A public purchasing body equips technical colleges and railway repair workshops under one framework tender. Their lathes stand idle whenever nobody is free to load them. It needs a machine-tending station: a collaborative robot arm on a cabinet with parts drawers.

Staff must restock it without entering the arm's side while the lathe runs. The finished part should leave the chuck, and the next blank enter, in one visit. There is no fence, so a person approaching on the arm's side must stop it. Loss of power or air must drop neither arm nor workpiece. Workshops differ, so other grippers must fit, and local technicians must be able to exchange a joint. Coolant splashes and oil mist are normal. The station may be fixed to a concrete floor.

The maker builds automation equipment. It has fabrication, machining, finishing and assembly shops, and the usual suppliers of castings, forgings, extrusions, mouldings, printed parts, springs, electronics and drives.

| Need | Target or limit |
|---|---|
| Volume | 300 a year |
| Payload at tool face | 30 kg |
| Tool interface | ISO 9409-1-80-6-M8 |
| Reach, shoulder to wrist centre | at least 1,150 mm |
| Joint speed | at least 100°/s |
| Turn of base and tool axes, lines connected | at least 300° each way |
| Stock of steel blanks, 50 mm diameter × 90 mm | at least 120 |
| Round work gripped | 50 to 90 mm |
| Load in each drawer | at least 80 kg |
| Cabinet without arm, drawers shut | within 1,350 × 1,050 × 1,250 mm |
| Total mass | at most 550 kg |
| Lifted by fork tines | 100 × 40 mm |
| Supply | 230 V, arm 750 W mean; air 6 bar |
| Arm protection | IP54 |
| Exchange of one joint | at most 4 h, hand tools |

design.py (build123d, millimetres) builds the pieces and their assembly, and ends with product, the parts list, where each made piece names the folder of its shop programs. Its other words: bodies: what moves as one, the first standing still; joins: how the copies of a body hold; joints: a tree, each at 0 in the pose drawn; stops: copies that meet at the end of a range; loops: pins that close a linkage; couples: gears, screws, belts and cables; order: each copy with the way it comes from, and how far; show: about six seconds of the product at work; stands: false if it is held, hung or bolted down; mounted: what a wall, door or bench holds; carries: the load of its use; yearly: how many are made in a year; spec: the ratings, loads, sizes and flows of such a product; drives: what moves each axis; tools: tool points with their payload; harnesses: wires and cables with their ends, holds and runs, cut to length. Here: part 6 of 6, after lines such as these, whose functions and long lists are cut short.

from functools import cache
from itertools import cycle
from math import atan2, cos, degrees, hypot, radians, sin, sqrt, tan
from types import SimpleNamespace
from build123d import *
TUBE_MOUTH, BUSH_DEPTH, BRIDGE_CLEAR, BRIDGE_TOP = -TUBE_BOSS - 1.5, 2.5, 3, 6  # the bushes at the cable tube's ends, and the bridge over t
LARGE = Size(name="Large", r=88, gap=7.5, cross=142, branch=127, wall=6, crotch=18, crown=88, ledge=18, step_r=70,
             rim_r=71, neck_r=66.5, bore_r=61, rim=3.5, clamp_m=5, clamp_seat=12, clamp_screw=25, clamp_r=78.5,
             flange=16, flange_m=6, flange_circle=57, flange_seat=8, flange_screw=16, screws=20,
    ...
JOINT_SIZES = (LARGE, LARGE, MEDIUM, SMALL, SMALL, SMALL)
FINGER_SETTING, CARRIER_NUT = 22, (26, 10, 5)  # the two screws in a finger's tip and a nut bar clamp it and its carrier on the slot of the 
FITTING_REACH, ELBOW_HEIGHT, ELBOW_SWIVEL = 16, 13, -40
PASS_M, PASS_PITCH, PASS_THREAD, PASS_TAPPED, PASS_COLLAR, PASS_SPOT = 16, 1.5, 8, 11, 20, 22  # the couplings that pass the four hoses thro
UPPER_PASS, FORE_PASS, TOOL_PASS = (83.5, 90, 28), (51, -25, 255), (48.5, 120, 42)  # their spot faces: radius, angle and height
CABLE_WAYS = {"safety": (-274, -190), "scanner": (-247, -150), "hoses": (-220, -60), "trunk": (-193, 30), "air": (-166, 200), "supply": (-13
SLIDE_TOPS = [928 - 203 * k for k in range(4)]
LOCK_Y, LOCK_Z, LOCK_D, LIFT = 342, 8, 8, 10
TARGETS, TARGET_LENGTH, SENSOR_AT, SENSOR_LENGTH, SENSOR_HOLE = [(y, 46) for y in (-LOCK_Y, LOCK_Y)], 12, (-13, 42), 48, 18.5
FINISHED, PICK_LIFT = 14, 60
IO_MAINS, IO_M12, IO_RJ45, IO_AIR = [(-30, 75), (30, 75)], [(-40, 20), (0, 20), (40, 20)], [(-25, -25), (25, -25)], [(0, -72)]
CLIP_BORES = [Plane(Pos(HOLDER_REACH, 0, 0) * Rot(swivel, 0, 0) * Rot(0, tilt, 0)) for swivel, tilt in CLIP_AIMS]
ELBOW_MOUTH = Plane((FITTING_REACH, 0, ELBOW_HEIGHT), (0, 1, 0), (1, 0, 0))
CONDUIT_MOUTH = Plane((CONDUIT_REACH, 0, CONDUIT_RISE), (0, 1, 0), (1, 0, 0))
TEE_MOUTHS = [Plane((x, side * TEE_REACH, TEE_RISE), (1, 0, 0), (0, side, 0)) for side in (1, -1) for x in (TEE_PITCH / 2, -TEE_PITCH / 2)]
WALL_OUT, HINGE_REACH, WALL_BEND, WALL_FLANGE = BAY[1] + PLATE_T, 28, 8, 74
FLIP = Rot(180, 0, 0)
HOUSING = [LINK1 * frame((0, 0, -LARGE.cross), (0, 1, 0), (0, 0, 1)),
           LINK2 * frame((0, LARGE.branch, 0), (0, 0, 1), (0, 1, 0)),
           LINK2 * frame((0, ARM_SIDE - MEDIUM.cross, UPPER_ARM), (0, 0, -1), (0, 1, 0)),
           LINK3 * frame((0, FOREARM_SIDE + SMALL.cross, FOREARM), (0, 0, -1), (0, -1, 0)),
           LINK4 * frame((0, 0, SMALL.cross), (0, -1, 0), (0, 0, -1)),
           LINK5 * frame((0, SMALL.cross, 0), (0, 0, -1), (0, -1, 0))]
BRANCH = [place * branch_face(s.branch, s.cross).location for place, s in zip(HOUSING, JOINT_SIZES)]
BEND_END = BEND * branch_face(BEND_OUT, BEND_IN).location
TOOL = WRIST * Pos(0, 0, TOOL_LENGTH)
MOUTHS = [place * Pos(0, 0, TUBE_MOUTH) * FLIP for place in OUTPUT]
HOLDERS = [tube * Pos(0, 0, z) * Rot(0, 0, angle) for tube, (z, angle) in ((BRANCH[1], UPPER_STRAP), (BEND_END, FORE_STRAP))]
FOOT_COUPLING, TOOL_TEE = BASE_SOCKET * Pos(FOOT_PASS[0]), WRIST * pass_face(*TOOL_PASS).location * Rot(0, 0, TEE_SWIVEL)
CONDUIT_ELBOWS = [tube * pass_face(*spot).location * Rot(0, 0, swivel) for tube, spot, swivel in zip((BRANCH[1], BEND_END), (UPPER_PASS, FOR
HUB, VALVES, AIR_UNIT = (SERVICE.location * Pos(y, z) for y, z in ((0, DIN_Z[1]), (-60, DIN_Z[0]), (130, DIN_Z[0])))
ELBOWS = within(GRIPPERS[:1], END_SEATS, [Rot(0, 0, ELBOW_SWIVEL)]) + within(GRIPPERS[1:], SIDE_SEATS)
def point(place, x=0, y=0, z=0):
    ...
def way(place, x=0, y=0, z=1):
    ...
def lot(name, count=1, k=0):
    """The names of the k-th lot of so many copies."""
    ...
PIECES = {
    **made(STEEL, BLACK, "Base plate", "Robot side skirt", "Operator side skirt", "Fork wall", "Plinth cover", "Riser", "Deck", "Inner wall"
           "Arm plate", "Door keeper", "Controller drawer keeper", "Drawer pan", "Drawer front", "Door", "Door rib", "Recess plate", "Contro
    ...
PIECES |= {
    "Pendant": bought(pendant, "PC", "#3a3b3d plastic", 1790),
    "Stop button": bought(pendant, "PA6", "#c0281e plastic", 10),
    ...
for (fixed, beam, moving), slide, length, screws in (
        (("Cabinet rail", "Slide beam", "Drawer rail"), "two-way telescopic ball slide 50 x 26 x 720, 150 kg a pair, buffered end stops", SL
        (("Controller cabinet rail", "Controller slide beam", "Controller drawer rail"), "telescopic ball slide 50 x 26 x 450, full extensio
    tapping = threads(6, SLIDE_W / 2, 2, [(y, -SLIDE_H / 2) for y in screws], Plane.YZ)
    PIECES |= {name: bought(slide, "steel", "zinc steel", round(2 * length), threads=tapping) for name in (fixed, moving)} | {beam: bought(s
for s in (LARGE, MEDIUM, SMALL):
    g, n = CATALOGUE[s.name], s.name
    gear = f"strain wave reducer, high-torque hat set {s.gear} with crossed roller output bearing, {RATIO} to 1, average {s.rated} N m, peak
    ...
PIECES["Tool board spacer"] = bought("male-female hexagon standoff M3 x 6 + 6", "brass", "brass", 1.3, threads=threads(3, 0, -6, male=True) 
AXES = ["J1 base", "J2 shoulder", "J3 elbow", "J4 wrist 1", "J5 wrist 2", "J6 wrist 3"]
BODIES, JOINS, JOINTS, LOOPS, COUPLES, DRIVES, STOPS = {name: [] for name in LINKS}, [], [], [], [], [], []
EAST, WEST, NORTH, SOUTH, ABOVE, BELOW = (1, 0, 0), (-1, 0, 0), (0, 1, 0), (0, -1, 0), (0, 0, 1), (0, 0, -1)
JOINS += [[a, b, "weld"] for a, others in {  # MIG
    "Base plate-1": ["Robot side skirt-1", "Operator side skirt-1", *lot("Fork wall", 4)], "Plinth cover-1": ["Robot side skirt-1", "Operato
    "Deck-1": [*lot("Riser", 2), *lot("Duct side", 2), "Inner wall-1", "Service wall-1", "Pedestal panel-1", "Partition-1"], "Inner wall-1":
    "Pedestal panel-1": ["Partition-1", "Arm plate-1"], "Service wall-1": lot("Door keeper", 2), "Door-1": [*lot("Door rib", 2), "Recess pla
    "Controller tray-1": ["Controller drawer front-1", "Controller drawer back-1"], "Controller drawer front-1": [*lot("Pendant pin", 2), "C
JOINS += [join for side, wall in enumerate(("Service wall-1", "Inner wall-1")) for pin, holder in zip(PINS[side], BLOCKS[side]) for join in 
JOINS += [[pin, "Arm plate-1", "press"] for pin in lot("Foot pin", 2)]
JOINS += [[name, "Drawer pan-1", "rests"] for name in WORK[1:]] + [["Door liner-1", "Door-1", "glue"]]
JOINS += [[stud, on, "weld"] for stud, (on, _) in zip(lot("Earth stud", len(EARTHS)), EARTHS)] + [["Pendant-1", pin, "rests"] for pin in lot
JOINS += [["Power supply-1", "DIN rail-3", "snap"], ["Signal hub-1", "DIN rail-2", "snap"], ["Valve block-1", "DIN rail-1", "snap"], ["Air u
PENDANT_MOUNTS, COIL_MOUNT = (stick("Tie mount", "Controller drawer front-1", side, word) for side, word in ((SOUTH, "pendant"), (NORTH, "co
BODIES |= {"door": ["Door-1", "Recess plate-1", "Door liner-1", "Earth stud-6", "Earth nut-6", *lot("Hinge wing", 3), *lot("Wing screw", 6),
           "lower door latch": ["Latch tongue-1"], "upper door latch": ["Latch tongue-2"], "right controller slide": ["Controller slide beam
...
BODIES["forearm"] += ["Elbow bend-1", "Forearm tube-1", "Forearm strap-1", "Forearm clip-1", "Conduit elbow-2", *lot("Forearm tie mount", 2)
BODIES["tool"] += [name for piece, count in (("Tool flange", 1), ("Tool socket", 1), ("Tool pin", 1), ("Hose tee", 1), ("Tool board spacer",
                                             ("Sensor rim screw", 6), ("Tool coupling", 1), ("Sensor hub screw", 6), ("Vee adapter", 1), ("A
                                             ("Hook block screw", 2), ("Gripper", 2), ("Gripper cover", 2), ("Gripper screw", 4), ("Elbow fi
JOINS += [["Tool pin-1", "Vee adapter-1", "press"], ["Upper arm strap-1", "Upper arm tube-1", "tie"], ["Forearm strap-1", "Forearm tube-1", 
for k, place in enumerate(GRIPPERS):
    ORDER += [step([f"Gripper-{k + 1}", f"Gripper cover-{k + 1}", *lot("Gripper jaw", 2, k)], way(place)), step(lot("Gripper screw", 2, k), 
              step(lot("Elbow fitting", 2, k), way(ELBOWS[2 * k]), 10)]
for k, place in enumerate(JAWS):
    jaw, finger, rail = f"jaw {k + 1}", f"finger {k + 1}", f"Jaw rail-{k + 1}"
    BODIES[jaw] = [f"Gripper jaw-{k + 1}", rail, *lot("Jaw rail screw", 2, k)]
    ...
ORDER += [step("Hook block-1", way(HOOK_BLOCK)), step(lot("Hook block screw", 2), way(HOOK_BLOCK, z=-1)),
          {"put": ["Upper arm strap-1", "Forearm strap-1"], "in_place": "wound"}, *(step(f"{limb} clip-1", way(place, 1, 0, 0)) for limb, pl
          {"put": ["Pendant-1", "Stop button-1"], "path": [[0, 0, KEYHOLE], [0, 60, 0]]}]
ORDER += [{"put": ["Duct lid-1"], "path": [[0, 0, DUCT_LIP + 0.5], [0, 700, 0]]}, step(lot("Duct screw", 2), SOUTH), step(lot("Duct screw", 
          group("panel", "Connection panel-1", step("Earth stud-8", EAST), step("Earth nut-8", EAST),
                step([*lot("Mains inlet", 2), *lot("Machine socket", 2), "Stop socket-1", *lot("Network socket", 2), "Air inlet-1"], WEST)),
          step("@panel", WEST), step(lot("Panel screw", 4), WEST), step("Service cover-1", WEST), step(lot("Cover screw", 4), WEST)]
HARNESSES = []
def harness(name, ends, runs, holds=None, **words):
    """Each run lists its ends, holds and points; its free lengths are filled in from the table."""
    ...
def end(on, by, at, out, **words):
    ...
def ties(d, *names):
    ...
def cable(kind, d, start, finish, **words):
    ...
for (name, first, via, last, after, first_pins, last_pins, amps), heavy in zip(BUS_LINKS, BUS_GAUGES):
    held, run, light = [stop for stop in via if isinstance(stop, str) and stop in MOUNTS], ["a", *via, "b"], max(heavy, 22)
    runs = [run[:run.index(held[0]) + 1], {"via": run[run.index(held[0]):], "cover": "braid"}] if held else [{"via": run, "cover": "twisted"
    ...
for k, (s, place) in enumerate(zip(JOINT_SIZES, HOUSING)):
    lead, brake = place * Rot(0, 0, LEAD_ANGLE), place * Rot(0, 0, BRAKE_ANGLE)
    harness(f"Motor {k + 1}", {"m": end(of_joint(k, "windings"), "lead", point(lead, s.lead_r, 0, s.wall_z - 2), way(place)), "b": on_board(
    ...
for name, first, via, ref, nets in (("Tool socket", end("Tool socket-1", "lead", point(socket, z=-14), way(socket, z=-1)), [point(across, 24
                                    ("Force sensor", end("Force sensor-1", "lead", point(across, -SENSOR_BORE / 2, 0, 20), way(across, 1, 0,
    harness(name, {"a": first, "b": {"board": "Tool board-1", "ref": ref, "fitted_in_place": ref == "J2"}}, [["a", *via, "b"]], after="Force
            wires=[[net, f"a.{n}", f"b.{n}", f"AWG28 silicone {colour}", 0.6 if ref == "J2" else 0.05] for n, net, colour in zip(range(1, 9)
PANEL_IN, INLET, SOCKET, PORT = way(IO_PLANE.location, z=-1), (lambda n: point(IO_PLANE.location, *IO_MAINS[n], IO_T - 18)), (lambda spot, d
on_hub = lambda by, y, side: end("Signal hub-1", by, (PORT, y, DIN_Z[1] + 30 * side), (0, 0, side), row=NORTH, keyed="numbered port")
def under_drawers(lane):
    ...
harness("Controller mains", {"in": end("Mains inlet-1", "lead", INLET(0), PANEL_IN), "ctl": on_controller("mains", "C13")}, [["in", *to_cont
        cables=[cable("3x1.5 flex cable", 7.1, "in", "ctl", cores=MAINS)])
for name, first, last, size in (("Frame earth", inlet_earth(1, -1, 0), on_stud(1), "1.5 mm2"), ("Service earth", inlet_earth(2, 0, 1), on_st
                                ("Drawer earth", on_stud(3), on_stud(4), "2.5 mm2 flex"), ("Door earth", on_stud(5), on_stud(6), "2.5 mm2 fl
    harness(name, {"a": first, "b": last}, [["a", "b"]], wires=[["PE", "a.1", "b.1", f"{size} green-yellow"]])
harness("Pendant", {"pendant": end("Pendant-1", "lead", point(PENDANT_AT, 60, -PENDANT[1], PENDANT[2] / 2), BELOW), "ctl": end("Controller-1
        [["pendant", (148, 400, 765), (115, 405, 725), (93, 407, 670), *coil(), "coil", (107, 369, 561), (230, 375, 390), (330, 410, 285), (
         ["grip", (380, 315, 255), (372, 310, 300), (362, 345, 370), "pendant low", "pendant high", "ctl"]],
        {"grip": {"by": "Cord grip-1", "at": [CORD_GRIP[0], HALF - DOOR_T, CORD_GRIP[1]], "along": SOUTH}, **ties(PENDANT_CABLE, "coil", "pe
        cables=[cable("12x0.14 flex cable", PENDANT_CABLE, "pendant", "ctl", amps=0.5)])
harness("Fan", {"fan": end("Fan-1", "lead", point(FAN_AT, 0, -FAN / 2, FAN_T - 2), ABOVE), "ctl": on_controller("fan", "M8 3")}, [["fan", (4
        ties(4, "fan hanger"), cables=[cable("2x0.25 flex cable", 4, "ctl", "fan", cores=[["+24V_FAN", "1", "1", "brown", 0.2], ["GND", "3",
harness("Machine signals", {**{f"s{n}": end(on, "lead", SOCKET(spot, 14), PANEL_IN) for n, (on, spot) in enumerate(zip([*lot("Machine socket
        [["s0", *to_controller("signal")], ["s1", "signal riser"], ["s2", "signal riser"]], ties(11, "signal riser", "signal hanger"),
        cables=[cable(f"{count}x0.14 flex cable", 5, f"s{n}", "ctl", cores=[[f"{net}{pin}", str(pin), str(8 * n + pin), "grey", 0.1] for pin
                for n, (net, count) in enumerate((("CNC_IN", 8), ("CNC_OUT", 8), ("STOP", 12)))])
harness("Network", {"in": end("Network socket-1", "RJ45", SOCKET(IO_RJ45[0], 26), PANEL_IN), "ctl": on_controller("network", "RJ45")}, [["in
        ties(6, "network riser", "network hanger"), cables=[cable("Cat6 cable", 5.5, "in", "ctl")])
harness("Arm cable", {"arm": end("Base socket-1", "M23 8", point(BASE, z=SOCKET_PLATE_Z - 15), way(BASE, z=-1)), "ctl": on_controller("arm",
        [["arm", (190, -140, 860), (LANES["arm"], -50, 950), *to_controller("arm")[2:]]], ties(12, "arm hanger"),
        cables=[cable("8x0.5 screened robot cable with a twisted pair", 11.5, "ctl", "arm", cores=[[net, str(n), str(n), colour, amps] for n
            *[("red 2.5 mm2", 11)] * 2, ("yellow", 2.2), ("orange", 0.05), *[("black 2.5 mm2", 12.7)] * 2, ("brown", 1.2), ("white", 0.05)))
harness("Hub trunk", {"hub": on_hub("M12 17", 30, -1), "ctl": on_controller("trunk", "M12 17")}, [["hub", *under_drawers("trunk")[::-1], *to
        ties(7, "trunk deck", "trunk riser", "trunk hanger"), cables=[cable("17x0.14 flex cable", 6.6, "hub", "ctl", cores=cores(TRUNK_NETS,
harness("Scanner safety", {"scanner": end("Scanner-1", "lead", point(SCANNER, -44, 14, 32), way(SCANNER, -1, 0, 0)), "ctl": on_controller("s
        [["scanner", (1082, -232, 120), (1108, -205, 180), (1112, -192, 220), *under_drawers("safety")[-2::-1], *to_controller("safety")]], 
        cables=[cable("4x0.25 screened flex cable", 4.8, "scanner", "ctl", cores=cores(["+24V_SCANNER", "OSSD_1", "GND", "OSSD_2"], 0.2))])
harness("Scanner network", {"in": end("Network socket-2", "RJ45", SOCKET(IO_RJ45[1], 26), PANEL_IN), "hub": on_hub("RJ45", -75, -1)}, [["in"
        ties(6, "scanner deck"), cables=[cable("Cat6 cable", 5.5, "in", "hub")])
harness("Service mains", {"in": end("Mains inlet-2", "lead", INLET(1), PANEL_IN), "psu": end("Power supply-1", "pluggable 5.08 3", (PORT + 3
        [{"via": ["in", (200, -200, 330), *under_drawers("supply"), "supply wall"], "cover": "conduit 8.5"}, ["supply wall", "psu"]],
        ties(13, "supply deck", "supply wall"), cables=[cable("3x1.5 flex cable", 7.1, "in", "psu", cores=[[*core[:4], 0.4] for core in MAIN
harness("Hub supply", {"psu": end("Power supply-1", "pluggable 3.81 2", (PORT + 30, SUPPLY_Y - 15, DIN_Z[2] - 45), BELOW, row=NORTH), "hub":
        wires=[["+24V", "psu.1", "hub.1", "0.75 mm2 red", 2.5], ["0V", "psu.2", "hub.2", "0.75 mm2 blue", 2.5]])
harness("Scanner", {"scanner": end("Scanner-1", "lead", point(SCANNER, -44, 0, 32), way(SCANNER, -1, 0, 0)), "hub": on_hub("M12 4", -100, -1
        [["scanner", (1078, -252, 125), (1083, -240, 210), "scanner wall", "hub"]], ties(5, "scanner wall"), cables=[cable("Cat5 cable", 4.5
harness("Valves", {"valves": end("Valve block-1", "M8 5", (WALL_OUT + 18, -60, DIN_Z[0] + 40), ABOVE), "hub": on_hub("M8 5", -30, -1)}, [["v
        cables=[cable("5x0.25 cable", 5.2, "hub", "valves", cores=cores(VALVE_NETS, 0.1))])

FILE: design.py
harness("Pressure switch", {"unit": end("Air unit-1", "M8 4", point(AIR_UNIT, -25, 12, 46), SOUTH), "hub": on_hub("M8 4", 70, -1)}, [["unit", "hub"]], cables=[cable("4x0.25 cable", 4, "hub", "unit", amps=0.02)])
for side, name in ((-1, "front"), (1, "back")):
    for level, far, near, rise in (("upper", 0, 1, 1), ("lower", 3, 2, -1)):
        sensors = {key: end(f"Drawer sensor-{2 * k + 1 + (side > 0)}", "lead", (WALL_OUT + SENSOR_AT[0] + SENSOR_LENGTH, side * LOCK_Y, SLIDE_TOPS[k] + SENSOR_AT[1]), EAST) for key, k in (("far", far), ("near", near))}
        first, second = f"{level} {name} 1", f"{level} {name} 2"
        harness(f"Sensors {level} {name}", {**sensors, "hub": on_hub("Micro-Fit 2x3", side * 120, rise)}, [["far", first, second, "hub"], ["near", second]], ties(3, first) | ties(5, second),
                cables=[cable("3x0.14 flex cable", 3, key, "hub", cores=[[net, str(pin), str(3 * n + pin), colour, 0.02] for pin, net, colour in ((1, "+24V", "brown"), (2, "0V", "blue"), (3, f"SHUT_{level}_{name}_{key}", "black"))])
                        for n, key in enumerate(sensors)])
harness("Air supply", {"in": end("Air inlet-1", "fitting", SOCKET(IO_AIR[0], 24), PANEL_IN), "unit": end("Air unit-1", "fitting", point(AIR_UNIT, 25, 0, 33), NORTH)},
        [["in", *under_drawers("air"), "unit"]], ties(8, "air deck"), cables=[cable("PU hose 8x6", 8, "in", "unit")])
harness("Valve air", {"unit": end("Air unit-1", "fitting", point(AIR_UNIT, -25, 0, 20), SOUTH), "valves": end("Valve block-1", "fitting", point(VALVES, 35, 0, 20), NORTH)}, [["unit", "valves"]],
        cables=[cable("PU hose 8x6", 8, "unit", "valves")])


def hoses(name, size, first, via, last, holds=None, cover=None, **words):
    """The grippers' four hoses, from one coupling to the next."""
    harness(name, {"a": first, "b": last}, [{"via": ["a", *via, "b"], **({"cover": cover} if cover else {})}], holds,
            cables=[cable(f"{colour} PU hose {size[0]}x{size[1]}", size[0], "a", "b") for colour in HOSE_COLOURS], **words)


def hoses_through(k):
    """From the branch over the board's plugs, and beside the bus along the cable tube."""
    s = JOINT_SIZES[k]
    beside, rise = s.hoses_x, 44 if s is LARGE else 27
    arch = [(0.75 * s.r, 7, s.board_z + rise - 5), (0.42 * s.r, 7, s.board_z + rise), (0.15 * s.r, 2, s.board_z + 0.75 * rise)]
    return [point(HOUSING[k], *spot) for spot in (*arch, (beside, 0, s.board_z + BRIDGE_TOP), (beside, 0, s.brake_z))] + [point(MOUTHS[k], beside, 0, z) for z in (-20, 4)]


# Four loose, thin hoses twist beside the bus through J1 and J2, and through the three wrists, so that these joints keep their whole turn each way
# Round the elbow they run outside, in the conduit.
HOSE_COLOURS, THICK, THIN = ("blue", "black") * 2, (4, 2.5), (3, 2)
fitting = lambda copy, place, **words: end(copy, "fitting", point(place), way(place), **words)
stud_end = lambda copy, place, **words: fitting(copy, place * Pos(0, 0, -PASS_THREAD) * FLIP, **words)
FORE_SLACK = [point(BEND_END * Rot(0, 0, FORE_PASS[1]), x, 0, z) for x, z in ((22, 225), (32, 140), (28, 80), (0, 58), (-35, 85), (-38, 180), (-20, 280))]  # this loop shares the twist
ELBOW_LOOP = [(419, -137, 1552), (391, -71, 1630), (344, -7, 1702), (275, 31, 1774), (194, 19, 1840), (127, -48, 1886), (97, -148, 1906), (105, -254, 1908), (137, -356, 1910)]
WRIST_LOOP = [(193, -526, 1944), (191, -602, 1942), (173, -673, 1921), (142, -730, 1880), (104, -758, 1821), (67, -745, 1756), (42, -692, 1710), (39, -617, 1705), (60, -557, 1745)]
HOSE_ARCS = [[(280, -899, 1734), (292, -923, 1733), (313, -941, 1730)],
             [(278, -896, 1742), (284, -919, 1737), (297, -939, 1731)],
             [(321, -818, 1733), (348, -800, 1716), (370, -810, 1689)],
             [(321, -812, 1746), (352, -792, 1730), (374, -809, 1700)]]
harness("Valve hoses", {**{f"v{n}": end("Valve block-1", "fitting", point(VALVES, 12 * (n - 1.5), -40, 20), BELOW) for n in range(4)}, "foot": fitting("Hose coupling-1", FOOT_COUPLING * Pos(0, 0, FITTING_REACH))},
        [*([f"v{n}", "gather"] for n in range(4)), {"via": ["gather", *under_drawers("hoses")[-2::-1], "hoses riser", point(FOOT_COUPLING, 25, 0, 130), "foot"], "cover": "ties"}],
        {"gather": {"at": [WALL_OUT + 45, CABLE_WAYS["hoses"][1], 290], "along": BELOW}, **ties(10, "hoses deck", "hoses riser")},
        cables=[cable(f"{colour} PU hose 4x2.5", 4, f"v{n}", "foot") for n, colour in enumerate(HOSE_COLOURS)])
hoses("Shoulder hoses", THIN, stud_end("Hose coupling-1", FOOT_COUPLING), [*hoses_through(0)[::-1], *hoses_through(1)[::-1], point(BRANCH[1], 0, 10, 0)],
      stud_end("Conduit elbow-1", CONDUIT_ELBOWS[0]), after="Hose coupling-1")
hoses("Conduit", THICK, fitting("Conduit elbow-1", CONDUIT_ELBOWS[0] * CONDUIT_MOUTH.location), ["upper clip", *ELBOW_LOOP, "fore clip", *WRIST_LOOP],
      fitting("Conduit elbow-2", CONDUIT_ELBOWS[1] * CONDUIT_MOUTH.location),
      {name: {"by": f"{limb} clip-1", "at": point(place * bore.location), "along": way(place * bore.location)}
       for name, limb, place, bore in zip(("upper clip", "fore clip"), ("Upper arm", "Forearm"), HOLDERS, CLIP_BORES)}, "conduit 21")
hoses("Wrist hoses", THIN, stud_end("Conduit elbow-2", CONDUIT_ELBOWS[1]), [*FORE_SLACK, point(BRANCH[3], 10, 7, 0), *hoses_through(3), *hoses_through(4), *hoses_through(5), point(TOOL_TEE, -8, 0, -36)],
      stud_end("Hose tee-1", TOOL_TEE), after="Conduit elbow-2")
for n, (mouth, arc, elbow, colour) in enumerate(zip(TEE_MOUTHS, HOSE_ARCS, ELBOWS, HOSE_COLOURS), 1):
    harness(f"Gripper hose {n}", {"a": fitting("Hose tee-1", TOOL_TEE * mouth.location), "b": fitting(f"Elbow fitting-{n}", elbow * ELBOW_MOUTH.location)}, [["a", *arc, "b"]],
            cables=[cable(f"{colour} PU hose 4x2.5", 4, "a", "b")])

AT_MACHINE, UNLOADING, OVER_TRAY = (-55, 10, -10, -22.5, 14, 45), (-55, 10, -10, -22.5, 14, -135), (46.59, 50.48, -6.41, 26.51, -10.78, 14.96)
PICK_PATH = [(42.33, 57.82, 0.66, 11.16, -12.56, 10.98), (43.14, 56.1, -0.44, 14.17, -12.23, 11.74), (43.97, 54.5, -1.7, 17.22, -11.88, 12.52)]
GRIP = 5.1  # a jaw's stroke on a blank
arm_to = lambda angles: dict(zip(AXES, angles))
jaws_to = lambda stroke, *jaws: {f"jaw {n}": stroke for n in jaws}
SHOW = [{"move": move, "seconds": seconds} for move, seconds in (
    ({f"finger {n}": FINGER_SETTING for n in (1, 2, 3, 4)}, 0.2), (arm_to(UNLOADING), 1.2), (jaws_to(GRIP, 3, 4), 0.2), (arm_to(AT_MACHINE), 1.4), (arm_to([0] * 6), 0.8), (arm_to(OVER_TRAY), 0.8),
    (arm_to(PICK_PATH[2]) | jaws_to(0, 3, 4), 0.3), (arm_to(PICK_PATH[0]), 0.3), (jaws_to(GRIP, 1, 2), 0.2), *((arm_to(PICK_PATH[n]) | {"next blank": n * PICK_LIFT / 2}, 0.3) for n in (1, 2)))]

product = {
    "name": "Machine-tending station: 30 kg collaborative arm on a drawer cabinet",
    "yearly": 300,
    "pieces": PIECES,
    "bodies": BODIES,
    "joins": JOINS,
    "joints": JOINTS,
    "stops": STOPS,
    "loops": LOOPS,
    "couples": COUPLES,
    "drives": DRIVES,
    "tools": [{"on": "Tool flange-1", "at": point(TOOL), "payload_kg": 30}],
    "harnesses": HARNESSES,
    "order": ORDER,
    "show": SHOW,
    "stands": False,
    "mounted": ["Base plate-1", *lot("Floor anchor", 4)],
    "carries": [{"on": ["Part tray-1"], "newtons": 981}],
    "spec": {"grams": 428000 + 63500 + 4000, "volts": 230, "watts": 750},
}
